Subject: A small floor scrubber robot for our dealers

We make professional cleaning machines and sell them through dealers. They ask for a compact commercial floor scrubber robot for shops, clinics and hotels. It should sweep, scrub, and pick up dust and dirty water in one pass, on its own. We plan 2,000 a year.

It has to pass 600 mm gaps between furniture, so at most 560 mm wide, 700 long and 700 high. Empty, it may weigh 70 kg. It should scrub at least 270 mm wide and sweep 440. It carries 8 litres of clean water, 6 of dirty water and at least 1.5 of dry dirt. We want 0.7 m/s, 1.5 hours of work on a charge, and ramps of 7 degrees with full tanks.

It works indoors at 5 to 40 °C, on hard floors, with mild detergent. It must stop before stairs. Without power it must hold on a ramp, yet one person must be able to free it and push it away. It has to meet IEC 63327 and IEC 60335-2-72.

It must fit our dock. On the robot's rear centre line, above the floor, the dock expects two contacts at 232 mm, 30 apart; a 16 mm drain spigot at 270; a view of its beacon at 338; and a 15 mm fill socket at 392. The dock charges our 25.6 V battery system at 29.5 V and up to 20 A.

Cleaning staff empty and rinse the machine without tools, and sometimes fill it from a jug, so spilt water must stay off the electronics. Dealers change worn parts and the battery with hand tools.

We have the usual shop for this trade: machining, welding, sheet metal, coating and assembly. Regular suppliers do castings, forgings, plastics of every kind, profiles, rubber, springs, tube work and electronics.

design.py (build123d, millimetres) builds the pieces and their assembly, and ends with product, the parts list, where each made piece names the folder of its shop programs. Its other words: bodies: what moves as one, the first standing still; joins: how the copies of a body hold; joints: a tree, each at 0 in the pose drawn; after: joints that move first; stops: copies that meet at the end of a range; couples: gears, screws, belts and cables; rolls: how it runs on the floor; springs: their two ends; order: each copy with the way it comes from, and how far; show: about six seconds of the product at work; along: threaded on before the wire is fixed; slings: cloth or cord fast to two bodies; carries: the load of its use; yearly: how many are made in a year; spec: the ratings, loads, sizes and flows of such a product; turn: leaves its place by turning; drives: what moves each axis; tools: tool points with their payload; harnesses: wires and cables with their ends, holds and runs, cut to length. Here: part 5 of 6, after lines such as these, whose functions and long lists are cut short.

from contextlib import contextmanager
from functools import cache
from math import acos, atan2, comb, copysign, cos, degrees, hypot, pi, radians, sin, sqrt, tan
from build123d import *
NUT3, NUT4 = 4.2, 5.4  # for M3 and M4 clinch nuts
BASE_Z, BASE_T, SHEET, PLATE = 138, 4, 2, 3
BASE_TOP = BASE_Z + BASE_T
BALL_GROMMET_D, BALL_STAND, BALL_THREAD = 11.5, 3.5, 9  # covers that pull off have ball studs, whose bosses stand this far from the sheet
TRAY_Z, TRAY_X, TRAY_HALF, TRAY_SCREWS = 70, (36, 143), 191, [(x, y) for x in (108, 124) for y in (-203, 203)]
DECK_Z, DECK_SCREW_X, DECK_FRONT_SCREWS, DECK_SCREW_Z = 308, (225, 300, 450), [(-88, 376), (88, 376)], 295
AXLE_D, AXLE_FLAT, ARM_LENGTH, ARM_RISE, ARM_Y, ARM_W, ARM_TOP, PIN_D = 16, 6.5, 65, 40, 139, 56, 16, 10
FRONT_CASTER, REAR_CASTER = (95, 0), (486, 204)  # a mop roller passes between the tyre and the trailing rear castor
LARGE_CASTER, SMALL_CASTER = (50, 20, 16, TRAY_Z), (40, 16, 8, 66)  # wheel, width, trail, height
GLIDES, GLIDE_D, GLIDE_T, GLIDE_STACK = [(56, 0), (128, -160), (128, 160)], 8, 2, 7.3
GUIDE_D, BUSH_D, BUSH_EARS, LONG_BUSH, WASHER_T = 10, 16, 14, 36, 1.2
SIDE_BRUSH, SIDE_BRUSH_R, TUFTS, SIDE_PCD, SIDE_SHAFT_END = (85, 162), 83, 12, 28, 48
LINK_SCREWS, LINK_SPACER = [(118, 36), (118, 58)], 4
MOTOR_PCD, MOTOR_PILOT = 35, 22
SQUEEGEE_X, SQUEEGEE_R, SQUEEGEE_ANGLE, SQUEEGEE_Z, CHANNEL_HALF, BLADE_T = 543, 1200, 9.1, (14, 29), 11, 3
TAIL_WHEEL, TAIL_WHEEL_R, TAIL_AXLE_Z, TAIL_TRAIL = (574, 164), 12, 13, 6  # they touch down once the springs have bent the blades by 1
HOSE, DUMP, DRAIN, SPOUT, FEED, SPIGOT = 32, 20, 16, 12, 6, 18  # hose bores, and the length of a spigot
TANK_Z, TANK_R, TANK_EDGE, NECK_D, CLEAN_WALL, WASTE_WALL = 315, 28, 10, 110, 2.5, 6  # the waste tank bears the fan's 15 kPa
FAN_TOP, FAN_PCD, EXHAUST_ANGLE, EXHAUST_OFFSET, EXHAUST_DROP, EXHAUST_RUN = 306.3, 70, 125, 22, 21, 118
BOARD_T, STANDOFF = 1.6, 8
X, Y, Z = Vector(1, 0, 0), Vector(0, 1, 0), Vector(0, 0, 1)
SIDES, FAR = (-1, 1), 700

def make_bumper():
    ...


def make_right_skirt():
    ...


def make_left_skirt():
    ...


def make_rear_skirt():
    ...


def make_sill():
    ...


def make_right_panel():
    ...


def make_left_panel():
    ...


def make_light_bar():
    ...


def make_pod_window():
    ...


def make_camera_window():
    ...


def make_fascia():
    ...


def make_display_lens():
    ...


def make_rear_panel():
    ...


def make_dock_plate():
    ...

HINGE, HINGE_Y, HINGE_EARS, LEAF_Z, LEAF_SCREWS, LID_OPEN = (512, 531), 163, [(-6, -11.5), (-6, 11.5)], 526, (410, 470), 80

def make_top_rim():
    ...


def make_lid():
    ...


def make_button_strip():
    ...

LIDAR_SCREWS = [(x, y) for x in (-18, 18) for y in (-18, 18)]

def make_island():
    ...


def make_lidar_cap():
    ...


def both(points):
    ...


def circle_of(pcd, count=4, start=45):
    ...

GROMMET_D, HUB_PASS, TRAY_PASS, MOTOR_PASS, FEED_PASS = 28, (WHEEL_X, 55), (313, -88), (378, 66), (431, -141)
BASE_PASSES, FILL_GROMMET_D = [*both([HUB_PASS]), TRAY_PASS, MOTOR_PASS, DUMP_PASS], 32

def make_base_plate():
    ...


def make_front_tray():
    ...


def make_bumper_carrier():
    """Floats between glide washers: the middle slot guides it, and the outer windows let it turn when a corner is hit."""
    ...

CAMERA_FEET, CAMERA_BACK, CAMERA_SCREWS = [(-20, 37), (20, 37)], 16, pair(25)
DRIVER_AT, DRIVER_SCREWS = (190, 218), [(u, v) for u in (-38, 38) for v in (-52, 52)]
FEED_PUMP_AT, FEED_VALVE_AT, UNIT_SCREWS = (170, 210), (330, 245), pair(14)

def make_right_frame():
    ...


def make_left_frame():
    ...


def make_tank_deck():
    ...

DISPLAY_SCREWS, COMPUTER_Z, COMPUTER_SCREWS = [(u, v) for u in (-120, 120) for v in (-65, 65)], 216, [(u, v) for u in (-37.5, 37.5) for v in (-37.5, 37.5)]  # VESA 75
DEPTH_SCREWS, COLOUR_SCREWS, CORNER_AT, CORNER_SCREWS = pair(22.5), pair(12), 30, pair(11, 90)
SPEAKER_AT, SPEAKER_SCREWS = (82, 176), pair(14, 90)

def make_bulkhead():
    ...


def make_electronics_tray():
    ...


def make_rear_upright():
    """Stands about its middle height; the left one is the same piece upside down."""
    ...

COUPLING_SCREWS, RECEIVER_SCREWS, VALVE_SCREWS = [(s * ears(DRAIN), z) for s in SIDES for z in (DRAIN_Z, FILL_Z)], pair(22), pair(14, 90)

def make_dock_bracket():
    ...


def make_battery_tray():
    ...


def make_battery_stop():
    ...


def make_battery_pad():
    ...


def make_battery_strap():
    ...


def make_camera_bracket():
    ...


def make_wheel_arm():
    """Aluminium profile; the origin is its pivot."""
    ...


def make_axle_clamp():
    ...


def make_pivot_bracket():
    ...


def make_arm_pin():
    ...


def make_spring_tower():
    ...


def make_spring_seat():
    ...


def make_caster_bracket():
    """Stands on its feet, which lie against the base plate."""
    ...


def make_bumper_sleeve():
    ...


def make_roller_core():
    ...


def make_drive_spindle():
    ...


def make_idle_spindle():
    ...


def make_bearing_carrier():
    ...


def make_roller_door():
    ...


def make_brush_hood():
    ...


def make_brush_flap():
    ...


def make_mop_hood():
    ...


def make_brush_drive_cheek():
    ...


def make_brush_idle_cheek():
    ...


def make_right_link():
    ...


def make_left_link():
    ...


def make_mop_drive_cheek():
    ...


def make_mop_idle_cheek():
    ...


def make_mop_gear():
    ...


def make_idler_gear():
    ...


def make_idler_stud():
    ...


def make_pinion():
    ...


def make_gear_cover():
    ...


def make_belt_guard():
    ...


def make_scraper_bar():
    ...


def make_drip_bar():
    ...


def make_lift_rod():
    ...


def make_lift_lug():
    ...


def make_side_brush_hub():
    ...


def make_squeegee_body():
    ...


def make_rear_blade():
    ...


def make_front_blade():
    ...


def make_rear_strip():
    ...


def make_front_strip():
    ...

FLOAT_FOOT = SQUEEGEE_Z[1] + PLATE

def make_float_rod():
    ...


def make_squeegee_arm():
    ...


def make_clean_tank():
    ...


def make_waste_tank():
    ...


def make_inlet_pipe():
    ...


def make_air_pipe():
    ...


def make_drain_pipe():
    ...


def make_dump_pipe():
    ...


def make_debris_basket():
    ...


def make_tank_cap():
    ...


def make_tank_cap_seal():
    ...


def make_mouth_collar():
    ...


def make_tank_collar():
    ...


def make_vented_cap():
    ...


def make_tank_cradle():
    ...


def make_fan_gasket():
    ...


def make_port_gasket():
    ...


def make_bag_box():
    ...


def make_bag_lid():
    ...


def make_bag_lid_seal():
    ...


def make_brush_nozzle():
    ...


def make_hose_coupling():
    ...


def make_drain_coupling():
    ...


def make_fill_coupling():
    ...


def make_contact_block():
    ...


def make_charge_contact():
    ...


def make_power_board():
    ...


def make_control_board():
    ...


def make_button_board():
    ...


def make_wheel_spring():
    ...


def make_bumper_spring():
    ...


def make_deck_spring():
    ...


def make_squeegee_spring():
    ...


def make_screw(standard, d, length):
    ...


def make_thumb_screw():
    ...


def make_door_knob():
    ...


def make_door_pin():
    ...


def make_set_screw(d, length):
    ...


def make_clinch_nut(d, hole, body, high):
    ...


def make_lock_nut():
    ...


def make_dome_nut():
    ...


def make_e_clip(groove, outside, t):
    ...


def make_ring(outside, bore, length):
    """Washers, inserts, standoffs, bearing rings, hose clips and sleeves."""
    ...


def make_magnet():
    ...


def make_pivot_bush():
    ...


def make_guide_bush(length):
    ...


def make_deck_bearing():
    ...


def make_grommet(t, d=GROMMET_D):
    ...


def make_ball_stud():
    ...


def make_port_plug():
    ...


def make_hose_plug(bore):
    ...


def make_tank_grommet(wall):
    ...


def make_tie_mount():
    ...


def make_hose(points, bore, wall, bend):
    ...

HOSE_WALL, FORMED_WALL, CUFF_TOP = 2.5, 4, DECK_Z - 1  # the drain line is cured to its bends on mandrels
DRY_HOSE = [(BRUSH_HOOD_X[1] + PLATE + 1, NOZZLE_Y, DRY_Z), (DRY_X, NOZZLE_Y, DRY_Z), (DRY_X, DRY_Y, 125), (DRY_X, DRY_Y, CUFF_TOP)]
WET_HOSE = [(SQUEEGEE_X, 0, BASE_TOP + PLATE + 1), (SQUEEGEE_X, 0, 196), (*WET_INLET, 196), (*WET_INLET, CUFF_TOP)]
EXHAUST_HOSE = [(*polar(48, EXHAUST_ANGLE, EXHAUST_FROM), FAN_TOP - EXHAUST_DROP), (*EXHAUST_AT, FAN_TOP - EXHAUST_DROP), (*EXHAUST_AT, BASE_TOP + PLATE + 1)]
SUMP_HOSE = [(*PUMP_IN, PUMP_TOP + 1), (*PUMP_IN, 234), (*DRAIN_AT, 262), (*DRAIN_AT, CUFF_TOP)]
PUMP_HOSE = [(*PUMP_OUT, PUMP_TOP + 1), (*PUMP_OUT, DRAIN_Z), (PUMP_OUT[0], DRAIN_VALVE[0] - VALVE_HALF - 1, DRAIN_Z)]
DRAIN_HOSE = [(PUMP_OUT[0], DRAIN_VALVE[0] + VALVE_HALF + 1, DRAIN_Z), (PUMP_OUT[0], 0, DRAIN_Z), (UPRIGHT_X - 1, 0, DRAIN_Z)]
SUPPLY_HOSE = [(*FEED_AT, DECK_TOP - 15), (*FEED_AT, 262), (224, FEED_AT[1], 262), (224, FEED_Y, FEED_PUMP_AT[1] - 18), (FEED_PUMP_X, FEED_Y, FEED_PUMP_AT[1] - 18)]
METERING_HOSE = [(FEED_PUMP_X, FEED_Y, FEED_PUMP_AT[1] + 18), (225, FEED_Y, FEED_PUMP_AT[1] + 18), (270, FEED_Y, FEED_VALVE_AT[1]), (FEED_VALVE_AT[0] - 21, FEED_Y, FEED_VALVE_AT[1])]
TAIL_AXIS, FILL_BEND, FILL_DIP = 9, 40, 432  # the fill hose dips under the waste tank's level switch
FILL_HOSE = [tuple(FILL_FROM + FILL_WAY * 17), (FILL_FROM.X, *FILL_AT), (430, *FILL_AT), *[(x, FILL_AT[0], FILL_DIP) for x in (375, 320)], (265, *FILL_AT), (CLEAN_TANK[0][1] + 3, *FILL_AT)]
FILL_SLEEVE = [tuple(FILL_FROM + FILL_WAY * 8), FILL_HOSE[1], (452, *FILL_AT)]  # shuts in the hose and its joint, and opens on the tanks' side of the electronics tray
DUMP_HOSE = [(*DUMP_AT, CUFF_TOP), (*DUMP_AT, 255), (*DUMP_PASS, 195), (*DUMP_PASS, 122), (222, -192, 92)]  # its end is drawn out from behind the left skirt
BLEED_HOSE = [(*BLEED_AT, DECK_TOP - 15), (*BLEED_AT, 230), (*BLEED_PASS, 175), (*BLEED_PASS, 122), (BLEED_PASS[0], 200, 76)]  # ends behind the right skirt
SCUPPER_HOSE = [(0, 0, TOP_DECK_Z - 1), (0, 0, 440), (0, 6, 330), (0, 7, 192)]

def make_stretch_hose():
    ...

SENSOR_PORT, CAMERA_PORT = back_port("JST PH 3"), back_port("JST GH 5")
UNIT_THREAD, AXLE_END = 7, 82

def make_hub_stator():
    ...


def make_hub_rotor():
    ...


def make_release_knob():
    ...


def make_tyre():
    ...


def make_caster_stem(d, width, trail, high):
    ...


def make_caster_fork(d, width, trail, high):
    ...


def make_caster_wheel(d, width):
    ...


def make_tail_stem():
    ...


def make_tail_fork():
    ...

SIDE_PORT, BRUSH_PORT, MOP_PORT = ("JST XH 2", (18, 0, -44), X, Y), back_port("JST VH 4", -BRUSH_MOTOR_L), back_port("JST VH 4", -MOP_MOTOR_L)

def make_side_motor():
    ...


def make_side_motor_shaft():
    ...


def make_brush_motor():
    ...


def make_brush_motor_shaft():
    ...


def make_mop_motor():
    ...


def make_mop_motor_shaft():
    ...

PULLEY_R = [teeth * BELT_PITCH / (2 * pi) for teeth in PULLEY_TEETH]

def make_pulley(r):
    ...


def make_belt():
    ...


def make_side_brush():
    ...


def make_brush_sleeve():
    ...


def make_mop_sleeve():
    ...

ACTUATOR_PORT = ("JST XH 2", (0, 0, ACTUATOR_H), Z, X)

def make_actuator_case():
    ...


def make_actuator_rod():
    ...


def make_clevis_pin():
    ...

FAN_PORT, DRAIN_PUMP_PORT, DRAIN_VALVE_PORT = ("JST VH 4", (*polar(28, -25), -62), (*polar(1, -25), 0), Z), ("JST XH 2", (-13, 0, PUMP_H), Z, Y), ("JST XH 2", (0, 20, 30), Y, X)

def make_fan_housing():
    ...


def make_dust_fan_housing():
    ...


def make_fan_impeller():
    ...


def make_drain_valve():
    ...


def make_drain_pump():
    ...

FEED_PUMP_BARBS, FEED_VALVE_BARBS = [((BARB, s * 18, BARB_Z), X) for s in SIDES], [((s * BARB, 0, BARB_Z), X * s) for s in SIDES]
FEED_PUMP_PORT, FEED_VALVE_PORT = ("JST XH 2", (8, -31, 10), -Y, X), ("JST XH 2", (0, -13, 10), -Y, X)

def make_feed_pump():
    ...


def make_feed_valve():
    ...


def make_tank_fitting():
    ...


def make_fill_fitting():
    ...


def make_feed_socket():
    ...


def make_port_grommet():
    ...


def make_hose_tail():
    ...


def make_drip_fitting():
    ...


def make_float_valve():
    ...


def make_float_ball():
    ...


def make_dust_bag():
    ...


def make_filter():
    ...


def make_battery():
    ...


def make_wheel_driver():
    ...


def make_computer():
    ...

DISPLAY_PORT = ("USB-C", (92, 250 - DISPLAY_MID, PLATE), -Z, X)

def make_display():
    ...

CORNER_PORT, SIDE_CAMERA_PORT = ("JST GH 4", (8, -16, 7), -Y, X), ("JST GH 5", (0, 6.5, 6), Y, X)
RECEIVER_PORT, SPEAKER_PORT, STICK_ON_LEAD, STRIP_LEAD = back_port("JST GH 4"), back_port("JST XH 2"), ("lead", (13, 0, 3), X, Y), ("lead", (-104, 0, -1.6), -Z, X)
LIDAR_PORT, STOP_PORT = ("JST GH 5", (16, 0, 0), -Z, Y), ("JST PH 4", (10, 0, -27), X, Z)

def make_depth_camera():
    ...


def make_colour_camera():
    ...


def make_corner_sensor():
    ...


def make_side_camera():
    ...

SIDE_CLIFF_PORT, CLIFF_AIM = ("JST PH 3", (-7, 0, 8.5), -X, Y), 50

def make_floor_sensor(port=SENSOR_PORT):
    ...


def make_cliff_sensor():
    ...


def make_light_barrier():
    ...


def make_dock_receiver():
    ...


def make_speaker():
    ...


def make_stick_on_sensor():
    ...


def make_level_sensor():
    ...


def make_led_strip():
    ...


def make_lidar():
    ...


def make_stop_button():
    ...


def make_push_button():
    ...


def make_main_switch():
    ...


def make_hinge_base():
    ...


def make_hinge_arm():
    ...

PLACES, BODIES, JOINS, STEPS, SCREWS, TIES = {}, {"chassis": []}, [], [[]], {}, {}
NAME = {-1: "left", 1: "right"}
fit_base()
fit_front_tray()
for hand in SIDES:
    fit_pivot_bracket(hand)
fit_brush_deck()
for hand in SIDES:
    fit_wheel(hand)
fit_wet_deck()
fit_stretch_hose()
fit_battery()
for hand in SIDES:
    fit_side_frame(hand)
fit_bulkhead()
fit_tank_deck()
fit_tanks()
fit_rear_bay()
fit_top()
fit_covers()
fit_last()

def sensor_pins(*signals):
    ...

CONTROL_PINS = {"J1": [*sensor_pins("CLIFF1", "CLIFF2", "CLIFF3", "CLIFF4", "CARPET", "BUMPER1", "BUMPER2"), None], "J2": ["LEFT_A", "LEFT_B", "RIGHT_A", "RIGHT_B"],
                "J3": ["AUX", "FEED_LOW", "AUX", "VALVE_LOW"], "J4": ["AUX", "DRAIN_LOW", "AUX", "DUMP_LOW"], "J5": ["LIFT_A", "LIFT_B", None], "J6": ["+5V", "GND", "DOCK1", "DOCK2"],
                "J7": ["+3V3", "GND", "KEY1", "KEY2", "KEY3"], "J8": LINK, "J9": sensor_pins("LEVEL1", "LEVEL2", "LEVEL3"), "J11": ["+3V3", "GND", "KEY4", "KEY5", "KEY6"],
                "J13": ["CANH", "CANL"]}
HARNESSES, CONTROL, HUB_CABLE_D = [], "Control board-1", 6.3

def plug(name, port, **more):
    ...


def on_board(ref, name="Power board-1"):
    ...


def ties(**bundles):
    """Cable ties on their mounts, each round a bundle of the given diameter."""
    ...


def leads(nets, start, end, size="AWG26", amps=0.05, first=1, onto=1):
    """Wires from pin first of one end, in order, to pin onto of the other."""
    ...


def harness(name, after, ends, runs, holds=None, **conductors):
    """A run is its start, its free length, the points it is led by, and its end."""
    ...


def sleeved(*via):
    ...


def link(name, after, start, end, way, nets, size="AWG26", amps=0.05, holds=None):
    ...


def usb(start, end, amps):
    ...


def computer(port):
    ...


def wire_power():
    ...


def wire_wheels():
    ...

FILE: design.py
def wire_chassis():
    sensors = ["Cliff sensor-1", "Cliff sensor-2", "Side cliff sensor-1", "Side cliff sensor-2", "Carpet sensor-1", "Bumper switch-1", "Bumper switch-2"]
    floor = {net.lower(): name for net, name in zip(CONTROL_PINS["J1"][2::3], sensors)}
    loads = [("J2", 1, "left", 0.4), ("J2", 3, "right", 0.4), ("J3", 1, "pump", 0.2), ("J3", 3, "valve", 0.2)]
    harness("Chassis", "@electronics",
            {**{ref: on_board(ref, CONTROL) for ref in ("J1", "J2", "J3")}, **{end: plug(name, SIDE_CLIFF_PORT if "Side" in name else SENSOR_PORT) for end, name in floor.items()},
             "left": plug("Side motor-1", SIDE_PORT), "right": plug("Side motor-2", SIDE_PORT), "pump": plug("Feed pump-1", FEED_PUMP_PORT), "valve": plug("Feed valve-1", FEED_VALVE_PORT)},
            [["J1", 115, [508, -160, 328], [492, -178, 301], "signal_rear"], ["J2", 130, [508, -138, 326], [496, -172, 300], "signal_rear"], ["J3", 145, [508, -120, 324], [498, -168, 297], "signal_rear"],
             sleeved("signal_rear", 80, "signal_middle"), ["signal_middle", 75, [338, -192, 290], "valve"], ["signal_middle", 145, "signal_front"], ["signal_front", 100, [188, -193, 285], "pump"],
             sleeved("signal_middle", 310, [335, -165, 290], [313, -105, 235], [313, -88, 170], [313, -88, 135], [292, -88, 120], "belly_rear"), sleeved("belly_rear", 90, "belly_front"),
             ["belly_front", 120, [105, -105, 122], "left"], ["belly_front", 160, [138, -110, 124], [140, -168, 124], [154, -194, 128], "cliff3"], ["belly_front", 145, [100, -72, 120], [68, -66, 98], "cliff1"],
             ["belly_front", 145, [105, -92, 108], [64, -106, 95], "bumper1"], sleeved("belly_front", 115, [132, -80, 115], [121, -55, 85], "tray_left"), sleeved("tray_left", 65, "tray_right"),
             ["tray_right", 135, [108, 85, 95], [88, 118, 116], "right"], ["tray_right", 215, [120, 100, 92], [138, 168, 120], [154, 194, 128], "cliff4"], ["tray_right", 100, [102, 60, 92], [72, 66, 94], "cliff2"],
             ["tray_right", 135, [98, 84, 88], [64, 106, 94], "bumper2"], ["tray_right", 70, [118, 54, 90], [130, 62, 92], "carpet"]],
            ties(signal_rear=8, signal_middle=8, signal_front=3, belly_rear=7, belly_front=7, tray_left=5, tray_right=5),
            wires=[*[wire for k, end in enumerate(floor) for wire in leads(sensor_pins(end.upper()), "J1", end, first=3 * k + 1)],
                   *[wire for ref, pin, end, amps in loads for wire in leads(CONTROL_PINS[ref][pin - 1:pin + 1], ref, end, "AWG24", amps, pin)]])
    harness("Drain", "@dock", {"J4": on_board("J4", CONTROL), "pump": plug("Drain pump-1", DRAIN_PUMP_PORT), "valve": plug("Drain valve-1", DRAIN_VALVE_PORT)},
            [sleeved("J4", 190, [502, -92, 320], [480, -138, 275], "pump"), ["J4", 70, [508, -72, 328], "valve"]],
            wires=[*leads(CONTROL_PINS["J4"][:2], "J4", "pump", "AWG24", 0.8), *leads(CONTROL_PINS["J4"][2:], "J4", "valve", "AWG24", 0.35, 3)])
    link("Lift", "@electronics", on_board("J5", CONTROL), plug("Actuator case-1", ACTUATOR_PORT), [150, [502, -48, 322], [477, -28, 296], [456, -6, 264]], CONTROL_PINS["J5"], "AWG24", 0.6)
    link("Dock receiver", "@dock", on_board("J6", CONTROL), plug("Dock receiver-1", RECEIVER_PORT), [70, [512, -18, 348]], CONTROL_PINS["J6"])
    harness("Drip line", "Feed valve-1", {"valve": plug("Feed valve-1", ("fitting", *FEED_VALVE_BARBS[1], Y)), "bar": plug("Drip fitting-1", ("fitting", (0, 0, 16), Z, X))},
            [["valve", 215, [412, -170, 222], [*FEED_PASS, BASE_TOP], "bar"]], cables=[{"kind": "PU hose 6x4", "d": 6, "from": "valve", "to": "bar"}])
    ends = {f"level{n}": plug(f"Level sensor-{n}", STICK_ON_LEAD) for n in (1, 2, 3)}  # clean tank low, clean tank full, waste tank full
    harness("Tanks", "@electronics", {"J9": on_board("J9", CONTROL), **ends},
            [["level1", 285, [255, 49, 388], [440, 50, 368], "fork"], ["level2", 358, [238, 54, 501], [249, 47, 484], [250, 59, 450], [265, 50, 412], [300, 48, 400], [440, 47, 372], "fork"],
             ["level3", 165, [400, 41, 440], [420, 43, 395], [442, 43, 374], "fork"], sleeved("fork", 176, [458, 37, 440], [470, 38, 452], [496, 18, 458], [512, -22, 436], "J9")], ties(fork=4),
            wires=[wire for k, end in enumerate(ends) for wire in leads(sensor_pins(end.upper()), "J9", end, first=3 * k + 1)])


def wire_front():
    link("Speaker", "Speaker-1", computer("speaker"), plug("Speaker-1", SPEAKER_PORT), [55, [86, 82, 190]], ["SPEAKER_A", "SPEAKER_B"], amps=0.5)
    for name, port, unit, way, holds, amps in (("Display", "display", DISPLAY_PORT, [125, [94, -108, 182], [102, -108, 225]], None, 1),
                                               ("Depth camera", "depth", CAMERA_PORT, [140, [77, -9, 340], [81, -3, 400]], None, 0.4),
                                               ("Colour camera", "colour", CAMERA_PORT, [72, "colour", 110, [84, -12, 430]], ties(colour=3), 0.2)):
        harness(name, TIES["head"], {"host": computer(port), "unit": plug(f"{name}-1", unit)}, [["host", *way, "unit"]], holds, cables=usb("host", "unit", amps))
    harness("Head", TIES["head"], {"host": computer("head"), "left": plug("Corner sensor-1", CORNER_PORT), "right": plug("Corner sensor-2", CORNER_PORT), "lid": plug("Lid switch-1", STICK_ON_LEAD)},
            [["host", 65, "head"], ["head", 150, [70, 34, 440], "lid"], ["head", 170, [70, 10, 390], "brow_left"], ["head", 110, [70, 42, 388], "brow_right"],
             ["brow_left", 110, [80, -161, 398], "left"], ["brow_right", 99, [73, 151, 398], "right"]], ties(head=4, brow_left=2.5, brow_right=2.5),
            wires=[*leads(["+5V", "GND", "SDA1", "SCL1"], "host", "left"), *leads(["+5V", "GND", "SDA2", "SCL2"], "host", "right", first=5), *leads(["LID", "GND"], "host", "lid", first=9)])
    for n, s in enumerate(SIDES, 1):
        flank, cheek, shoulder = [f"{NAME[s]}_{tie}" for tie in ("flank", "cheek", "shoulder")]
        host, lamp = computer(f"{NAME[s]} camera"), computer(f"{NAME[s]} light")
        harness(f"{NAME[s].title()} flank", f"@{NAME[s]} camera", {"host": host, "lamp": lamp, "camera": plug(f"Side camera-{n}", SIDE_CAMERA_PORT), "strip": plug(f"LED strip-{n}", STRIP_LEAD)},
                [["camera", 160, [400, s * 215, 362], [368, s * 210, 298], flank], [flank, 145, cheek], ["strip", 90, [230, s * 217, 255], [218, s * 215, 276], cheek],
                 sleeved(cheek, 190 - 9 * s, [130, s * 211, 270], [90, s * 185, 240 + 12 * s], shoulder), [shoulder, 49, "host"], [shoulder, 75, "lamp"]],
                ties(**{flank: 3, cheek: 4, shoulder: 4}), wires=leads(["+12V", "GND"], "lamp", "strip", amps=0.1), cables=usb("host", "camera", 0.4))


def wire_top():
    harness("Lidar", "@top", {"host": computer("lidar"), "unit": plug("Lidar-1", LIDAR_PORT)},
            [["unit", 168, [490, -8, 492], [488, -45, 468], "lidar_top"], ["lidar_top", 243, [486, -160, 452], [482, -196, 385], [468, -211, 345], "lidar_rear"], ["lidar_rear", 213, [365, -210, 323], "lidar_front"],
             ["lidar_front", 235, [130, -210, 305], [100, -170, 262], "host"]], ties(lidar_top=3, lidar_rear=3, lidar_front=3), cables=usb("host", "unit", 0.4))
    link("Left keys", "@button strip", on_board("J1", "Button board-1"), on_board("J7", CONTROL), [125, [510, -93, 480], [506, -104, 438]], CONTROL_PINS["J7"])
    keys = [a if a == b else f"{a}>{b}" for a, b in zip(CONTROL_PINS["J7"], CONTROL_PINS["J11"])]
    link("Right keys", "@button strip", on_board("J1", "Button board-2"), on_board("J11", CONTROL), [148, [510, 90, 480], [526, 60, 468], "keys", 95, [514, -50, 456]], keys, holds=ties(keys=3))


wire_power()
wire_wheels()
wire_chassis()
wire_front()
wire_top()


# ================================================================ the product
METALLIC, DARK, BLACK, SMOKED, WHITE, YELLOW = "#8a888e paint", "#3a3a42 plastic", "#0d0d10 plastic", "#050507 plastic", "white plastic", "#d8c878 plastic"
COATED, ZINC, BRIGHT, RUBBER = "black paint", "zinc steel", "stainless steel", "black rubber"
MILD, GALVANISED, STAINLESS, FREE_STAINLESS = "mild steel S235", "galvanised steel DX51D", "stainless steel 304", "stainless steel 303"
PROFILE, ACETAL = "aluminium 6063-T6", "acetal (POM)"
HUB_SERVO = "hub servo motor 170 mm, 24 V 150 W, 7 N m, with tyre, spring-applied brake with hand release, Hall sensors and 1024-line encoder"
CASTER_50, CASTER_40, CASTER_24 = "swivel castor 50 mm, M8 stem, 400 N", "swivel castor 40 mm, M8 stem, 400 N", "swivel castor 24 mm, M5 stem"
SIDE_GEARMOTOR = "planetary gear motor 36 mm, 24 V 10 W, 30:1"
BRUSH_BLDC = "brushless motor 42 mm with driver, 24 V 80 W, 3000 rpm"
MOP_BLDC = "brushless gear motor 42 mm with driver, 24 V 100 W, 3000 rpm, planetary 3:1"
ACTUATOR = "self-locking linear actuator 24 V 15 W, 300 N, 25 mm, with limit switches"
BLOWER = "brushless bypass suction motor with impeller and driver, 24 V 125 W, 15 kPa"
DUST_BLOWER = "brushless through-flow suction motor with impeller and driver, 24 V 125 W, 15 kPa"
TORQUE_HINGE = f"concealed gooseneck torque hinge 0.8 N m, with a stop at {LID_OPEN} degrees"  # the pair just bears the lid's weight, so that the lid stays open and also lies shut
FLOAT_VALVE = "push-in float shut-off valve 28 mm with O-ring, hanging cage and hollow 30 mm ball"
PITCHES = {3: 0.5, 4: 0.7, 5: 0.8, 6: 1, 8: 1.25}


def made(material, finish, **more):
    return {"material": material, "finish": finish, **more}


def bought(name, grams=None, finish=None, **more):
    return {word: value for word, value in {"bought": name, "grams": grams, "finish": finish, **more}.items() if value}


def tapped(d, points, depth=UNIT_THREAD, start=0, pitch=None):
    return [{"male": False, "d": d, "pitch": pitch or PITCHES[d], "from": [x, y, start], "to": [x, y, start + depth]} for x, y in points]


def stud(d, start, end, pitch=None):
    return [{"male": True, "d": d, "pitch": pitch or PITCHES[d], "from": [0, 0, start], "to": [0, 0, end]}]


def hinge(name, on, at, axis, moves=None, **more):
    return {"name": name, "type": "hinge", "on": on, "moves": moves or name, "at": list(at), "axis": list(axis), **more}


def slide(name, on, moves, at, axis, travel, **more):
    return {"name": name, "type": "slide", "on": on, "moves": moves, "at": list(at), "axis": list(axis), "range": travel, **more}


def copies(piece, shape):
    return [place * shape for place in PLACES[piece]]


if __name__ == "__main__":
    assembly = Compound(children=[
        *copies("Bumper", make_bumper()),  # Bumper
        *copies("Left skirt", make_left_skirt()),  # Left skirt
        *copies("Right skirt", make_right_skirt()),  # Right skirt
        *copies("Rear skirt", make_rear_skirt()),  # Rear skirt
        *copies("Top rim", make_top_rim()),  # Top rim
        *copies("Dock plate", make_dock_plate()),  # Dock plate
        *copies("Sill", make_sill()),  # Sill
        *copies("Left panel", make_left_panel()),  # Left panel
        *copies("Right panel", make_right_panel()),  # Right panel
        *copies("Rear panel", make_rear_panel()),  # Rear panel
        *copies("Lid", make_lid()),  # Lid
        *copies("Lidar cap", make_lidar_cap()),  # Lidar cap
        *copies("Fascia", make_fascia()),  # Fascia
        *copies("Button strip", make_button_strip()),  # Button strip
        *copies("Island", make_island()),  # Island
        *copies("Display lens", make_display_lens()),  # Display lens
        *copies("Pod window", make_pod_window()),  # Pod window
        *copies("Camera window", make_camera_window()),  # Camera window
        *copies("Light bar", make_light_bar()),  # Light bar
        *copies("Base plate", make_base_plate()),  # Base plate
        *copies("Front tray", make_front_tray()),  # Front tray
        *copies("Bumper carrier", make_bumper_carrier()),  # Bumper carrier
        *copies("Pivot bracket", make_pivot_bracket()),  # Pivot bracket
        *copies("Spring tower", make_spring_tower()),  # Spring tower
        *copies("Caster bracket", make_caster_bracket()),  # Caster bracket
        *copies("Axle clamp", make_axle_clamp()),  # Axle clamp
        *copies("Left frame", make_left_frame()),  # Left frame
        *copies("Right frame", make_right_frame()),  # Right frame
        *copies("Tank deck", make_tank_deck()),  # Tank deck
        *copies("Bulkhead", make_bulkhead()),  # Bulkhead
        *copies("Electronics tray", make_electronics_tray()),  # Electronics tray
        *copies("Rear upright", make_rear_upright()),  # Rear upright
        *copies("Dock bracket", make_dock_bracket()),  # Dock bracket
        *copies("Battery tray", make_battery_tray()),  # Battery tray
        *copies("Battery stop", make_battery_stop()),  # Battery stop
        *copies("Battery strap", make_battery_strap()),  # Battery strap
        *copies("Camera bracket", make_camera_bracket()),  # Camera bracket
        *copies("Brush drive cheek", make_brush_drive_cheek()),  # Brush drive cheek
        *copies("Brush idle cheek", make_brush_idle_cheek()),  # Brush idle cheek
        *copies("Left link", make_left_link()),  # Left link
        *copies("Right link", make_right_link()),  # Right link
        *copies("Mop drive cheek", make_mop_drive_cheek()),  # Mop drive cheek
        *copies("Mop idle cheek", make_mop_idle_cheek()),  # Mop idle cheek
        *copies("Lift lug", make_lift_lug()),  # Lift lug
        *copies("Squeegee arm", make_squeegee_arm()),  # Squeegee arm
        *copies("Front strip", make_front_strip()),  # Front strip
        *copies("Rear strip", make_rear_strip()),  # Rear strip
        *copies("Drip bar", make_drip_bar()),  # Drip bar
        *copies("Scraper bar", make_scraper_bar()),  # Scraper bar
        *copies("Arm pin", make_arm_pin()),  # Arm pin
        *copies("Bumper sleeve", make_bumper_sleeve()),  # Bumper sleeve
        *copies("Lift rod", make_lift_rod()),  # Lift rod
        *copies("Float rod", make_float_rod()),  # Float rod
        *copies("Drive spindle", make_drive_spindle()),  # Drive spindle
        *copies("Idle spindle", make_idle_spindle()),  # Idle spindle
        *copies("Idler stud", make_idler_stud()),  # Idler stud
        *copies("Pinion", make_pinion()),  # Pinion
        *copies("Wheel arm", make_wheel_arm()),  # Wheel arm
        *copies("Brush hood", make_brush_hood()),  # Brush hood
        *copies("Mop hood", make_mop_hood()),  # Mop hood
        *copies("Roller core", make_roller_core()),  # Roller core
        *copies("Spring seat", make_spring_seat()),  # Spring seat
        *copies("Side brush hub", make_side_brush_hub()),  # Side brush hub
        *copies("Squeegee body", make_squeegee_body()),  # Squeegee body
        *copies("Bearing carrier", make_bearing_carrier()),  # Bearing carrier
        *copies("Roller door", make_roller_door()),  # Roller door
        *copies("Mop gear", make_mop_gear()),  # Mop gear
        *copies("Idler gear", make_idler_gear()),  # Idler gear
        *copies("Drain coupling", make_drain_coupling()),  # Drain coupling
        *copies("Fill coupling", make_fill_coupling()),  # Fill coupling
        *copies("Gear cover", make_gear_cover()),  # Gear cover
        *copies("Belt guard", make_belt_guard()),  # Belt guard
        *copies("Tank cradle", make_tank_cradle()),  # Tank cradle
        *copies("Bag box", make_bag_box()),  # Bag box
        *copies("Bag lid", make_bag_lid()),  # Bag lid
        *copies("Brush nozzle", make_brush_nozzle()),  # Brush nozzle
        *copies("Hose coupling", make_hose_coupling()),  # Hose coupling
        *copies("Clean tank", make_clean_tank()),  # Clean tank
        *copies("Waste tank", make_waste_tank()),  # Waste tank
        *copies("Inlet pipe", make_inlet_pipe()),  # Inlet pipe
        *copies("Air pipe", make_air_pipe()),  # Air pipe
        *copies("Drain pipe", make_drain_pipe()),  # Drain pipe
        *copies("Dump pipe", make_dump_pipe()),  # Dump pipe
        *copies("Debris basket", make_debris_basket()),  # Debris basket
        *copies("Tank cap", make_tank_cap()),  # Tank cap
        *copies("Vented cap", make_vented_cap()),  # Vented cap
        *copies("Front blade", make_front_blade()),  # Front blade
        *copies("Rear blade", make_rear_blade()),  # Rear blade
        *copies("Fan gasket", make_fan_gasket()),  # Fan gasket
        *copies("Tank collar", make_tank_collar()),  # Tank collar
        *copies("Mouth collar", make_mouth_collar()),  # Mouth collar
        *copies("Brush flap", make_brush_flap()),  # Brush flap
        *copies("Port gasket", make_port_gasket()),  # Port gasket
        *copies("Bag lid seal", make_bag_lid_seal()),  # Bag lid seal
        *copies("Tank cap seal", make_tank_cap_seal()),  # Tank cap seal
        *copies("Battery pad", make_battery_pad()),  # Battery pad
        *copies("Contact block", make_contact_block()),  # Contact block
        *copies("Charge contact", make_charge_contact()),  # Charge contact
        *copies("Power board", make_power_board()),  # Power board
        *copies("Control board", make_control_board()),  # Control board
        *copies("Button board", make_button_board()),  # Button board
        *copies("Hub stator", make_hub_stator()),  # Hub stator
        *copies("Hub rotor", make_hub_rotor()),  # Hub rotor
        *copies("Tyre", make_tyre()),  # Tyre
        *copies("Release knob", make_release_knob()),  # Release knob
        *copies("Front caster stem", make_caster_stem(*LARGE_CASTER)),  # Front caster stem
        *copies("Front caster fork", make_caster_fork(*LARGE_CASTER)),  # Front caster fork
        *copies("Front caster wheel", make_caster_wheel(*LARGE_CASTER[:2])),  # Front caster wheel
        *copies("Rear caster stem", make_caster_stem(*SMALL_CASTER)),  # Rear caster stem
        *copies("Rear caster fork", make_caster_fork(*SMALL_CASTER)),  # Rear caster fork
        *copies("Rear caster wheel", make_caster_wheel(*SMALL_CASTER[:2])),  # Rear caster wheel
        *copies("Tail stem", make_tail_stem()),  # Tail stem
        *copies("Tail fork", make_tail_fork()),  # Tail fork

        *copies("Tail wheel", make_caster_wheel(2 * TAIL_WHEEL_R, 8)),  # Tail wheel
        *copies("Side motor", make_side_motor()),  # Side motor
        *copies("Side motor shaft", make_side_motor_shaft()),  # Side motor shaft
        *copies("Brush motor", make_brush_motor()),  # Brush motor
        *copies("Brush motor shaft", make_brush_motor_shaft()),  # Brush motor shaft
        *copies("Mop motor", make_mop_motor()),  # Mop motor
        *copies("Mop motor shaft", make_mop_motor_shaft()),  # Mop motor shaft
        *copies("Actuator case", make_actuator_case()),  # Actuator case
        *copies("Actuator rod", make_actuator_rod()),  # Actuator rod
        *copies("Clevis pin", make_clevis_pin()),  # Clevis pin
        *copies("Fan housing", make_fan_housing()),  # Fan housing
        *copies("Fan impeller", make_fan_impeller()),  # Fan impeller
        *copies("Dust fan housing", make_dust_fan_housing()),  # Dust fan housing
        *copies("Dust fan impeller", make_fan_impeller()),  # Dust fan impeller
        *copies("Hinge base", make_hinge_base()),  # Hinge base
        *copies("Hinge arm", make_hinge_arm()),  # Hinge arm
        *copies("Large pulley", make_pulley(PULLEY_R[0])),  # Large pulley
        *copies("Small pulley", make_pulley(PULLEY_R[1])),  # Small pulley
        *copies("Belt", make_belt()),  # Belt
        *copies("Side brush", make_side_brush()),  # Side brush
        *copies("Brush sleeve", make_brush_sleeve()),  # Brush sleeve
        *copies("Mop sleeve", make_mop_sleeve()),  # Mop sleeve
        *copies("Battery", make_battery()),  # Battery
        *copies("Wheel driver", make_wheel_driver()),  # Wheel driver
        *copies("Computer", make_computer()),  # Computer
        *copies("Display", make_display()),  # Display
        *copies("Depth camera", make_depth_camera()),  # Depth camera
        *copies("Colour camera", make_colour_camera()),  # Colour camera
        *copies("Side camera", make_side_camera()),  # Side camera
        *copies("Corner sensor", make_corner_sensor()),  # Corner sensor
        *copies("Lidar", make_lidar()),  # Lidar
        *copies("Cliff sensor", make_cliff_sensor()),  # Cliff sensor
        *copies("Side cliff sensor", make_floor_sensor(SIDE_CLIFF_PORT)),  # Side cliff sensor
        *copies("Carpet sensor", make_floor_sensor()),  # Carpet sensor
        *copies("Bumper switch", make_light_barrier()),  # Bumper switch
        *copies("Dock receiver", make_dock_receiver()),  # Dock receiver
        *copies("Speaker", make_speaker()),  # Speaker
        *copies("Lid switch", make_stick_on_sensor()),  # Lid switch
        *copies("LED strip", make_led_strip()),  # LED strip
        *copies("Stop button", make_stop_button()),  # Stop button
        *copies("Stop nut", make_ring(29, 22, 5)),  # Stop nut
        *copies("Push button", make_push_button()),  # Push button
        *copies("Main switch", make_main_switch()),  # Main switch
        *copies("Magnet", make_magnet()),  # Magnet
        *copies("Drain pump", make_drain_pump()),  # Drain pump
        *copies("Drain valve", make_drain_valve()),  # Drain valve
        *copies("Feed pump", make_feed_pump()),  # Feed pump
        *copies("Feed valve", make_feed_valve()),  # Feed valve
        *copies("Tank fitting", make_tank_fitting()),  # Tank fitting
        *copies("Fill fitting", make_fill_fitting()),  # Fill fitting
        *copies("Feed socket", make_feed_socket()),  # Feed socket
        *copies("Drip fitting", make_drip_fitting()),  # Drip fitting
        *copies("Drip plug", make_set_screw(6, 6)),  # Drip plug
        *copies("Door knob", make_door_knob()),  # Door knob
        *copies("Door pin", make_door_pin()),  # Door pin
        *copies("Hose tail", make_hose_tail()),  # Hose tail
        *copies("Float valve", make_float_valve()),  # Float valve
        *copies("Float ball", make_float_ball()),  # Float ball
        *copies("Dust bag", make_dust_bag()),  # Dust bag
        *copies("Filter", make_filter()),  # Filter
        *copies("Muffler", make_ring(44, HOSE + 0.4, 70)),  # Muffler
        *copies("Dry hose", make_hose(DRY_HOSE, HOSE, HOSE_WALL, 40)),  # Dry hose
        *copies("Wet hose", make_hose(WET_HOSE, HOSE, HOSE_WALL, 35)),  # Wet hose
        *copies("Exhaust hose", make_hose(EXHAUST_HOSE, HOSE, HOSE_WALL, 40)),  # Exhaust hose
        *copies("Sump hose", make_hose(SUMP_HOSE, DRAIN, FORMED_WALL, 40)),  # Sump hose
        *copies("Drain hose", make_hose(DRAIN_HOSE, DRAIN, FORMED_WALL, 22)),  # Drain hose
        *copies("Pump hose", make_hose(PUMP_HOSE, DRAIN, FORMED_WALL, 22)),  # Pump hose
        *copies("Supply hose", make_hose(SUPPLY_HOSE, FEED, 1.5, 20)),  # Supply hose
        *copies("Metering hose", make_hose(METERING_HOSE, FEED, 1.5, 20)),  # Metering hose
        *copies("Fill hose", make_hose(FILL_HOSE, FEED, HOSE_WALL, FILL_BEND)),  # Fill hose
        *copies("Fill sleeve", make_hose(FILL_SLEEVE, 13, 1, FILL_BEND)),  # Fill sleeve
        *copies("Fill clamp", make_ring(FEED + 2 * HOSE_WALL + 1.2, FEED + 2 * HOSE_WALL, 6)),  # Fill clamp
        *copies("Dump hose", make_hose(DUMP_HOSE, DUMP, 2, 30)),  # Dump hose
        *copies("Dump plug", make_hose_plug(DUMP)),  # Dump plug
        *copies("Bleed hose", make_hose(BLEED_HOSE, FEED, 1.5, 35)),  # Bleed hose
        *copies("Bleed plug", make_hose_plug(FEED)),  # Bleed plug
        *copies("Scupper hose", make_hose(SCUPPER_HOSE, SPOUT - 1, 1.5, 200)),  # Scupper hose
        *copies("Feed clip", make_ring(FEED + 4.2, FEED + 3, 5)),  # Feed clip
        *copies("Tie mount", make_tie_mount()),  # Tie mount
        *copies("Level sensor", make_level_sensor()),  # Level sensor
        *copies("Stretch hose", make_stretch_hose()),  # Stretch hose
        *copies("Hose clip", make_ring(HOSE + 2 * HOSE_WALL + 1.6, HOSE + 2 * HOSE_WALL, 8)),  # Hose clip
        *copies("Drain clip", make_ring(DRAIN + 2 * FORMED_WALL + 1.6, DRAIN + 2 * FORMED_WALL, 8)),  # Drain clip
        *copies("Long bush", make_guide_bush(LONG_BUSH)),  # Long bush
        *copies("Deck bearing", make_deck_bearing()),  # Deck bearing
        *copies("Pivot bush", make_pivot_bush()),  # Pivot bush
        *copies("Stop sleeve", make_ring(14, PIN_D, ARM_W + 2)),  # Stop sleeve
        *copies("Base grommet", make_grommet(BASE_T)),  # Base grommet
        *copies("Peg grommet", make_grommet(SHEET, BALL_GROMMET_D)),  # Peg grommet
        *copies("Skirt grommet", make_grommet(BASE_T, BALL_GROMMET_D)),  # Skirt grommet
        *copies("Tray grommet", make_grommet(SHEET, FILL_GROMMET_D)),  # Tray grommet
        *copies("Port plug", make_port_plug()),  # Port plug
        *copies("Port grommet", make_port_grommet()),  # Port grommet
        *copies("Bearing outer ring", make_ring(22, 12.6, 7)),  # Bearing outer ring
        *copies("Bearing inner ring", make_ring(12.5, 8, 7)),  # Bearing inner ring
        *copies("Stop washer", make_ring(15, 5.3, WASHER_T)),  # Stop washer
        *copies("Link spacer", make_ring(12, 6.2, LINK_SPACER)),  # Link spacer
        *copies("Glide washer", make_ring(24, GLIDE_D + 0.4, GLIDE_T)),  # Glide washer
        *copies("Clean tank grommet", make_tank_grommet(CLEAN_WALL)),  # Clean tank grommet
        *copies("Waste tank grommet", make_tank_grommet(WASTE_WALL)),  # Waste tank grommet
        *copies("Standoff", make_ring(4.2, 3, STANDOFF)),  # Standoff
        *copies("Thumb screw", make_thumb_screw()),  # Thumb screw
        *copies("Ball stud", make_ball_stud()),  # Ball stud
        *copies("Set screw", make_set_screw(3, 4)),  # Set screw
        *copies("Clinch nut M3", make_clinch_nut(3, NUT3, 6.3, 1.5)),  # Clinch nut M3
        *copies("Clinch nut M4", make_clinch_nut(4, NUT4, 7.9, 2)),  # Clinch nut M4
        *copies("Stainless clinch nut M4", make_clinch_nut(4, NUT4, 7.9, 2)),  # Stainless clinch nut M4
        *copies("Lock nut", make_lock_nut()),  # Lock nut
        *copies("Dome nut", make_dome_nut()),  # Dome nut
        *copies("Pin clip", make_e_clip(8, 16, 1)),  # Pin clip
        *copies("Spindle clip", make_e_clip(5, 11, 0.7)),  # Spindle clip
        *copies("Wheel spring", make_wheel_spring()),  # Wheel spring
        *copies("Bumper spring", make_bumper_spring()),  # Bumper spring
        *copies("Squeegee spring", make_squeegee_spring()),  # Squeegee spring
        *copies("Deck spring", make_deck_spring()),  # Deck spring
        *copies("Cap screw M3x30", make_screw("ISO4762", 3, 30)),  # Cap screw M3x30
        *copies("Screw M3x6", make_screw("ISO7380", 3, 6)),  # Screw M3x6
        *copies("Screw M3x8", make_screw("ISO7380", 3, 8)),  # Screw M3x8
        *copies("Screw M4x6", make_screw("ISO7380", 4, 6)),  # Screw M4x6
        *copies("Screw M4x8", make_screw("ISO7380", 4, 8)),  # Screw M4x8
        *copies("Screw M4x10", make_screw("ISO7380", 4, 10)),  # Screw M4x10
        *copies("Screw M4x12", make_screw("ISO7380", 4, 12)),  # Screw M4x12
        *copies("Screw M4x35", make_screw("ISO7380", 4, 35)),  # Screw M4x35
        *copies("Screw M5x6", make_screw("ISO7380", 5, 6)),  # Screw M5x6
        *copies("Screw M5x12", make_screw("ISO7380", 5, 12)),  # Screw M5x12
        *copies("Screw M5x16", make_screw("ISO7380", 5, 16)),  # Screw M5x16
        *copies("Tapping screw 2.9x8", make_screw("TAPPING", 2.9, 8)),  # Tapping screw 2.9x8
        *copies("Tapping screw 2.9x9.5", make_screw("TAPPING", 2.9, 9.5)),  # Tapping screw 2.9x9.5
        *copies("Tapping screw 4.2x13", make_screw("TAPPING", 4.2, 13)),  # Tapping screw 4.2x13
        *copies("Tapping screw 4.2x16", make_screw("TAPPING", 4.2, 16)),  # Tapping screw 4.2x16
    ])

PIECES = {
    "Bumper": made("ABS", DARK),
    "Left skirt": made("ABS", DARK),
    "Right skirt": made("ABS", DARK),
    "Rear skirt": made("ABS", DARK),
    "Top rim": made("ABS", DARK),
    "Dock plate": made("ABS", DARK),
    "Sill": made("ABS", METALLIC),
    "Left panel": made("ABS", METALLIC),
    "Right panel": made("ABS", METALLIC),
    "Rear panel": made("ABS", METALLIC),
    "Lid": made("ABS", METALLIC),
    "Lidar cap": made("ABS", METALLIC),
    "Fascia": made("ABS", BLACK),
    "Button strip": made("ABS", BLACK),
    "Island": made("ABS", "#26262a plastic"),
    "Display lens": made("acrylic", SMOKED),
    "Pod window": made("acrylic", SMOKED),
    "Camera window": made("acrylic", SMOKED),
    "Light bar": made("acrylic", "#2fb4c8 plastic"),
    "Base plate": made(MILD, COATED),
    "Front tray": made(MILD, COATED),
    "Bumper carrier": made(GALVANISED, ZINC),
    "Pivot bracket": made(MILD, COATED),
    "Spring tower": made(MILD, COATED),
    "Caster bracket": made(MILD, COATED),
    "Axle clamp": made(MILD, COATED),
    "Left frame": made(GALVANISED, ZINC),
    "Right frame": made(GALVANISED, ZINC),
    "Tank deck": made(GALVANISED, ZINC),
    "Bulkhead": made(GALVANISED, ZINC),
    "Electronics tray": made(GALVANISED, ZINC),
    "Rear upright": made(GALVANISED, ZINC),
    "Dock bracket": made(GALVANISED, ZINC),
    "Battery tray": made(GALVANISED, ZINC),
    "Battery stop": made(GALVANISED, ZINC),
    "Battery strap": made(GALVANISED, ZINC),
    "Camera bracket": made(GALVANISED, ZINC),
    "Brush drive cheek": made(STAINLESS, BRIGHT),
    "Brush idle cheek": made(STAINLESS, BRIGHT),
    "Left link": made(STAINLESS, BRIGHT),
    "Right link": made(STAINLESS, BRIGHT),
    "Mop drive cheek": made(STAINLESS, BRIGHT),
    "Mop idle cheek": made(STAINLESS, BRIGHT),
    "Lift lug": made(STAINLESS, BRIGHT),
    "Squeegee arm": made(STAINLESS, BRIGHT),
    "Front strip": made(STAINLESS, BRIGHT),
    "Rear strip": made(STAINLESS, BRIGHT),
    "Drip bar": made(PROFILE, "aluminium"),
    "Scraper bar": made(STAINLESS, BRIGHT),
    "Arm pin": made(STAINLESS, BRIGHT),
    "Bumper sleeve": made(STAINLESS, BRIGHT),
    "Lift rod": made(FREE_STAINLESS, BRIGHT),
    "Float rod": made(FREE_STAINLESS, BRIGHT),
    "Drive spindle": made(FREE_STAINLESS, BRIGHT),
    "Idle spindle": made(FREE_STAINLESS, BRIGHT),
    "Idler stud": made(FREE_STAINLESS, BRIGHT),
    "Pinion": made(FREE_STAINLESS, BRIGHT),
    "Wheel arm": made(PROFILE, "aluminium"),
    "Brush hood": made(PROFILE, "aluminium"),
    "Mop hood": made(PROFILE, "aluminium"),
    "Roller core": made(PROFILE, "aluminium"),
    "Spring seat": made("PA6-GF30", BLACK),
    "Side brush hub": made("PA6-GF30", BLACK),
    "Squeegee body": made("PBT-GF30", BLACK),  # keeps the spacing of its two rods when wet
    "Bearing carrier": made("PBT-GF30", BLACK),
    "Roller door": made("PBT-GF30", BLACK),
    "Mop gear": made("PA6-GF30", BLACK),
    "Idler gear": made("PA6-GF30", BLACK),
    "Drain coupling": made(ACETAL, "grey plastic"),
    "Fill coupling": made(ACETAL, "grey plastic"),
    "Gear cover": made("ABS", DARK),
    "Belt guard": made("ABS", DARK),
    "Tank cradle": made("ABS", DARK),
    "Bag box": made("ABS", DARK),
    "Bag lid": made("ABS", DARK),
    "Brush nozzle": made("ABS", DARK),
    "Hose coupling": made("ABS", DARK),
    "Clean tank": made("HDPE", WHITE),
    "Waste tank": made("HDPE", "grey plastic"),
    "Inlet pipe": made("HDPE", "grey plastic"),
    "Air pipe": made("HDPE", "grey plastic"),
    "Drain pipe": made("HDPE", "grey plastic"),
    "Dump pipe": made("HDPE", "grey plastic"),
    "Debris basket": made("PP", DARK),
    "Tank cap": made("ABS", "#2f8fa8 plastic"),
    "Vented cap": made("TPE", "#2f8fa8 plastic"),
    "Front blade": made("rubber NR", "#b89a5c plastic"),
    "Rear blade": made("rubber NR", "#8c2028 plastic"),
    "Fan gasket": made("rubber EPDM", RUBBER),
    "Tank collar": made("rubber EPDM", RUBBER),
    "Mouth collar": made("rubber EPDM", RUBBER),
    "Brush flap": made("rubber NR", RUBBER),
    "Port gasket": made("foam", RUBBER),  # these four are closed-cell EPDM with an adhesive back
    "Bag lid seal": made("foam", RUBBER),
    "Tank cap seal": made("foam", RUBBER),
    "Battery pad": made("foam", RUBBER),
    "Contact block": made("PBT-GF30 V0", BLACK),
    "Charge contact": made("brass C360", "nickel"),
    "Power board": made("FR4", "green plastic"),
    "Control board": made("FR4", "green plastic"),
    "Button board": made("FR4", "green plastic"),
    "Hub stator": bought(HUB_SERVO, 1800, "steel"),
    "Hub rotor": bought(HUB_SERVO, 1200, "aluminium"),
    "Tyre": bought(HUB_SERVO, 400, RUBBER, material="rubber"),
    "Release knob": bought(HUB_SERVO, 15, "#d8262c plastic"),
    "Front caster stem": bought(CASTER_50, 38, ZINC, threads=stud(8, LARGE_CASTER[3], LARGE_CASTER[3] + 14)),
    "Front caster fork": bought(CASTER_50, 70, ZINC),
    "Front caster wheel": bought(CASTER_50, 50, DARK),
    "Rear caster stem": bought(CASTER_40, 38, ZINC, threads=stud(8, SMALL_CASTER[3], SMALL_CASTER[3] + 14)),
    "Rear caster fork": bought(CASTER_40, 55, ZINC),
    "Rear caster wheel": bought(CASTER_40, 30, DARK),
    "Tail stem": bought(CASTER_24, 4, BRIGHT, threads=stud(5, SQUEEGEE_Z[1], FLOAT_FOOT + 5)),
    "Tail fork": bought(CASTER_24, 8, BRIGHT),
    "Tail wheel": bought(CASTER_24, 5, "light grey plastic"),
    "Side motor": bought(SIDE_GEARMOTOR, 240, "steel", threads=tapped(3, circle_of(SIDE_PCD), -UNIT_THREAD)),
    "Side motor shaft": bought(SIDE_GEARMOTOR, 10, "steel", threads=tapped(3, [(0, 0)], -UNIT_THREAD, TRAY_Z + PLATE - SIDE_SHAFT_END)),
    "Brush motor": bought(BRUSH_BLDC, 765, BLACK, threads=tapped(3, circle_of(MOTOR_PCD), -UNIT_THREAD)),
    "Brush motor shaft": bought(BRUSH_BLDC, 15, "steel"),
    "Mop motor": bought(MOP_BLDC, 1040, BLACK, threads=tapped(3, circle_of(MOTOR_PCD), -UNIT_THREAD)),
    "Mop motor shaft": bought(MOP_BLDC, 9, "steel"),
    "Actuator case": bought(ACTUATOR, 380, "aluminium"),
    "Actuator rod": bought(ACTUATOR, 70, BRIGHT),
    "Clevis pin": bought("stainless clevis pin 6 x 14 with clip groove", 4, BRIGHT),
    "Fan housing": bought(BLOWER, 540, ZINC, threads=tapped(4, circle_of(FAN_PCD, 3, 0), -UNIT_THREAD, DECK_Z - FAN_TOP)),
    "Fan impeller": bought(BLOWER, 80, "aluminium"),
    "Dust fan housing": bought(DUST_BLOWER, 480, ZINC, threads=tapped(4, circle_of(FAN_PCD, 3, 0), -UNIT_THREAD, DECK_Z - FAN_TOP)),
    "Dust fan impeller": bought(DUST_BLOWER, 80, "aluminium"),
    "Hinge base": bought(TORQUE_HINGE, 45, BRIGHT),
    "Hinge arm": bought(TORQUE_HINGE, 30, BRIGHT),
    "Large pulley": bought("HTD 3M pulley, 36 teeth, 8 mm D-bore", 20, "aluminium"),
    "Small pulley": bought("HTD 3M pulley, 18 teeth, 8 mm D-bore", 5, "aluminium"),
    "Belt": bought("HTD 219-3M-6 toothed belt", 4, RUBBER, material="rubber"),
    "Side brush": bought("side brush 166 mm, 12 nylon tufts, 12 mm hexagon", 28, BLACK, material="PA6"),
    "Brush sleeve": bought("nylon bristle roller sleeve 74 x 36 x 300", 170, BLACK, material="PA6"),
    "Mop sleeve": bought("microfibre mop roller sleeve 60 x 36 x 300", 130, "#c8d4dc plastic", material="felt"),
    "Battery": bought("LiFePO4 battery 25.6 V 46 Ah with BMS protection, coulomb counter on isolated CAN, thermistor and 40 A fuse", 10500, "#24487a plastic"),
    "Wheel driver": bought("dual hub servo driver 24 V 2 x 15 A, CAN", 420, BLACK, threads=tapped(4, DRIVER_SCREWS)),
    "Computer": bought("fanless navigation computer 24 V 20 W with IMU, Wi-Fi and 4G", 600, "aluminium", threads=tapped(3, COMPUTER_SCREWS)),
    "Display": bought("11.6 inch LCD module, USB-C, 5 V 5 W", 480, BLACK, threads=tapped(3, DISPLAY_SCREWS)),
    "Depth camera": bought("depth camera, USB, 5 V 2 W", 95, BLACK, threads=tapped(3, DEPTH_SCREWS)),
    "Colour camera": bought("colour camera, USB, 5 V 1 W", 25, BLACK, threads=tapped(3, COLOUR_SCREWS)),
    "Side camera": bought("slim depth camera module, USB, 5 V 2 W", 25, BLACK, threads=tapped(3, CAMERA_SCREWS)),
    "Corner sensor": bought("multi-zone time-of-flight cliff and obstacle sensor, 2 m, 60 Hz, 5 V 0.3 W", 16, "#6c6c74 plastic", threads=tapped(3, CORNER_SCREWS)),
    "Lidar": bought("360 degree lidar, 25 m, USB, 5 V 2 W", 190, "#1c1c20 plastic", threads=tapped(3, LIDAR_SCREWS)),
    "Cliff sensor": bought("time-of-flight cliff sensor, slanted beam, 5 V 0.1 W", 6, BLACK),
    "Side cliff sensor": bought("time-of-flight cliff sensor, side entry, 5 V 0.1 W", 6, BLACK),
    "Carpet sensor": bought("ultrasonic carpet sensor 5 V 0.1 W", 6, BLACK),
    "Bumper switch": bought("slotted light barrier 5 V 0.1 W", 3, BLACK),
    "Dock receiver": bought("infrared docking receiver 5 V 0.1 W", 12, BLACK),
    "Speaker": bought("boxed speaker 8 ohm 3 W", 45, BLACK, threads=tapped(3, SPEAKER_SCREWS)),
    "Lid switch": bought("self-adhesive reed sensor", 4, WHITE),
    "LED strip": bought("self-adhesive LED strip 12 V 1 W, 220 x 5", 4, WHITE),
    "Stop button": bought("emergency stop button 22 mm, 2 NC", 35, "#d8262c plastic", threads=stud(22, -12, 0, 1)),
    "Stop nut": bought("panel nut M22 x 1", 3, BLACK, threads=tapped(22, [(0, 0)], 5, pitch=1)),
    "Push button": bought("tactile switch 12 x 12 with round metal cap", 3, BRIGHT),
    "Main switch": bought("SWITCH rocker"),
    "Magnet": bought("MAGNET 10x5"),
    "Drain pump": bought("drain pump 24 V 20 W, 4 l/min", 380, BLACK),
    "Drain valve": bought("direct-acting solenoid drain valve, normally closed, 12 bore, 24 V 8 W", 220, WHITE, threads=tapped(4, VALVE_SCREWS)),
    "Feed pump": bought("diaphragm metering pump 24 V 5 W, 200 ml/min", 150, BLACK, threads=tapped(4, UNIT_SCREWS)),
    "Feed valve": bought("solenoid water valve 24 V 4 W", 90, WHITE, threads=tapped(4, UNIT_SCREWS)),
    "Tank fitting": bought("push-in tank outlet 14 mm with strainer", 5, WHITE, material="acetal (POM)"),
    "Fill fitting": bought("push-in tank inlet 14 mm with inward duckbill check valve", 5, WHITE, material="acetal (POM)"),
    "Feed socket": bought("O-ring quick-coupling socket 7 mm", 6, WHITE, material="acetal (POM)"),
    "Drip fitting": bought("straight push-in fitting M6 for 6 mm hose, with thread sealant", 7, BRIGHT, threads=stud(6, -10, 0)),
    "Drip plug": bought("ISO4026 M6x6 A2 with thread sealant", finish=BRIGHT),
    "Hose tail": bought("swivel elbow hose tail M6 for 6 mm hose, with inward check valve and thread sealant", 25, BRIGHT, threads=stud(6, -7, 0)),
    "Float valve": bought(FLOAT_VALVE, 26, WHITE, material="HDPE"),
    "Float ball": bought(FLOAT_VALVE, 6, WHITE, material="PP"),
    "Dust bag": bought("nonwoven dust bag 2 l", 25, WHITE, material="felt"),
    "Filter": bought("pleated filter cartridge 44 x 140", 40, WHITE, material="felt"),
    "Muffler": bought("acoustic foam tube 44 x 32 x 70", 6, RUBBER, material="foam"),
    "Dry hose": bought("stretch suction hose with cuff, 32 bore", 80, RUBBER, material="TPU"),
    "Wet hose": bought("suction hose, 32 bore, wet", 75, RUBBER, material="TPU"),
    "Exhaust hose": bought("suction hose, 32 bore, exhaust", 50, RUBBER, material="TPU"),
    "Sump hose": bought("formed S-hose 24 x 16, fabric-reinforced silicone", 42, WHITE, material="silicone"),
    "Drain hose": bought("formed 90 degree elbow hose 24 x 16, legs 40 and 51, fabric-reinforced silicone", 24, WHITE, material="silicone"),
    "Pump hose": bought("formed 90 degree elbow hose 24 x 16, legs 40 and 79, fabric-reinforced silicone", 33, WHITE, material="silicone"),
    "Supply hose": bought("silicone hose 9 x 6, supply line", 10, WHITE, material="silicone"),
    "Metering hose": bought("silicone hose 9 x 6, metering line", 5, WHITE, material="silicone"),
    "Fill hose": bought("braided PU hose 11 x 6, 15 bar", 28, WHITE, material="TPU"),
    "Fill sleeve": bought("PU tube 15 x 13", 6, WHITE, material="TPU"),
    "Fill clamp": bought("stepless low-profile hose clamp 11", 1, BRIGHT, flexible=True),
    "Dump hose": bought("wire-wound stretch drain hose with cuffs, 20 bore, 240 to 700 long", 40, RUBBER, material="TPU"),
    "Dump plug": bought("ribbed hose plug 20", 5, YELLOW, material="PP"),
    "Bleed hose": bought("silicone hose 9 x 6, drain line", 10, WHITE, material="silicone"),
    "Bleed plug": bought("ribbed hose plug 6", 1, YELLOW, material="PP"),
    "Scupper hose": bought("PU tube 14 x 11", 20, WHITE, material="TPU"),
    "Feed clip": bought("spring band hose clip 9", 0.7, BRIGHT, flexible=True),
    "Tie mount": bought("self-adhesive cable tie mount 19 x 19", 0.8, WHITE, material="PA6"),
    "Level sensor": bought("push-in optical level switch 14 mm, 5 V 0.1 W", 6, WHITE),
    "Stretch hose": bought("stretch hose with cuffs, 32 bore", 25, RUBBER, material="TPU"),
    "Hose clip": bought("spring band hose clip 37", 8, BRIGHT, flexible=True),
    "Drain clip": bought("spring band hose clip 24", 4, BRIGHT, flexible=True),
    "Long bush": bought("flanged polymer guide bush 10 x 36", 9, YELLOW, material="acetal (POM)"),
    "Deck bearing": bought("plain linear bearing 10 x 19 x 100, aluminium housing with square centre flange, polymer liner", 62, "aluminium"),
    "Pivot bush": bought("flanged polymer bush 10 x 12 x 12", 1, YELLOW, material="acetal (POM)"),
    "Stop sleeve": bought("rubber tube 14 x 10 x 58", 5, RUBBER, material="rubber NR"),
    "Base grommet": bought("grommet 28 for 4 mm plate", 3, RUBBER, material="rubber EPDM"),
    "Peg grommet": bought("grommet 11.5 for 2 mm sheet", 0.6, RUBBER, material="rubber EPDM"),
    "Skirt grommet": bought("grommet 11.5 for 4 mm plate", 0.8, RUBBER, material="rubber EPDM"),
    "Tray grommet": bought("grommet 32 for 2 mm sheet", 2, RUBBER, material="rubber EPDM"),
    "Port plug": bought("snap-in hole plug 9", 0.4, "light grey plastic", material="PA6"),
    "Port grommet": bought("lip grommet 38 for 32 mm pipe", 4, RUBBER, material="rubber EPDM"),
    "Bearing outer ring": bought("BEARING 608"),  # stainless, with two rubber seals
    "Bearing inner ring": bought("BEARING 608"),
    "Stop washer": bought("ISO 7093 large washer M5, stainless", 1.5, BRIGHT),
    "Link spacer": bought("nylon spacer 6.2 x 12 x 4", 0.4, WHITE, material="PA6"),
    "Glide washer": bought("nylon washer 8.4 x 24 x 2", 0.9, WHITE, material="PA6"),
    "Clean tank grommet": bought("top-hat tank grommet 18 x 13.2 for 2.5 mm wall", 1.5, RUBBER, material="rubber EPDM"),
    "Waste tank grommet": bought("top-hat tank grommet 18 x 13.2 for 6 mm wall", 1.5, RUBBER, material="rubber EPDM"),
    "Standoff": bought("STANDOFF M3x8"),
    "Thumb screw": bought("DIN 653 knurled thumb screw M3 x 6, stainless, with locking patch", 2.5, BRIGHT, threads=stud(3, -6, 0)),
    "Door knob": bought("fluted knob 22 with 36 collar, stainless M6 x 12 stud and locking patch", 14, YELLOW, threads=stud(6, -12, 0)),
    "Door pin": bought("stainless spring pin 3 x 8", 0.3, BRIGHT),
    "Ball stud": bought("ball stud 9 with 4.2 tapping thread", 6, ZINC, threads=stud(4.2, -BALL_THREAD, 0, -1.4)),
    "Set screw": bought("ISO4026 M3x4 A2 with locking patch", finish=BRIGHT),
    "Clinch nut M3": bought("CLINCH M3"),
    "Clinch nut M4": bought("CLINCH M4"),
    "Stainless clinch nut M4": bought("hardened stainless clinch nut M4 for stainless sheet", 0.65, BRIGHT, threads=tapped(4, [(0, 0)], 2.9, -0.9)),
    "Lock nut": bought("ISO7040 M8"),
    "Dome nut": bought("DIN1587 M5 stainless with locking patch", finish=BRIGHT),
    "Pin clip": bought("DIN6799 8", flexible=True),
    "Spindle clip": bought("DIN6799 5", flexible=True),
    "Wheel spring": made("spring steel", "blackened steel"),
    "Bumper spring": made(STAINLESS, BRIGHT),
    "Squeegee spring": made(STAINLESS, BRIGHT),
    "Deck spring": made(STAINLESS, BRIGHT),
    **{name: bought(f"{standard} {'' if standard == 'TAPPING' else 'M'}{d}x{length} A2{'' if standard == 'TAPPING' else ' with locking patch'}", finish=BRIGHT) for name, (standard, d, length) in SCREWS.items()},
}
CASTERS = [("front", FRONT_CASTER, LARGE_CASTER), *[(NAME[s], at, SMALL_CASTER) for s, at in zip(SIDES, both([REAR_CASTER]))]]
HANDS = [(1, -1, "left"), (2, 1, "right")]  # copy number, side, name

product = {
    "name": "Autonomous floor scrubber",
    "yearly": 2000,
    "pieces": {name: piece if "bought" in piece else {"folder": name.lower().replace(" ", "_"), **piece} for name, piece in PIECES.items()},
    "bodies": BODIES,
    "joins": JOINS,
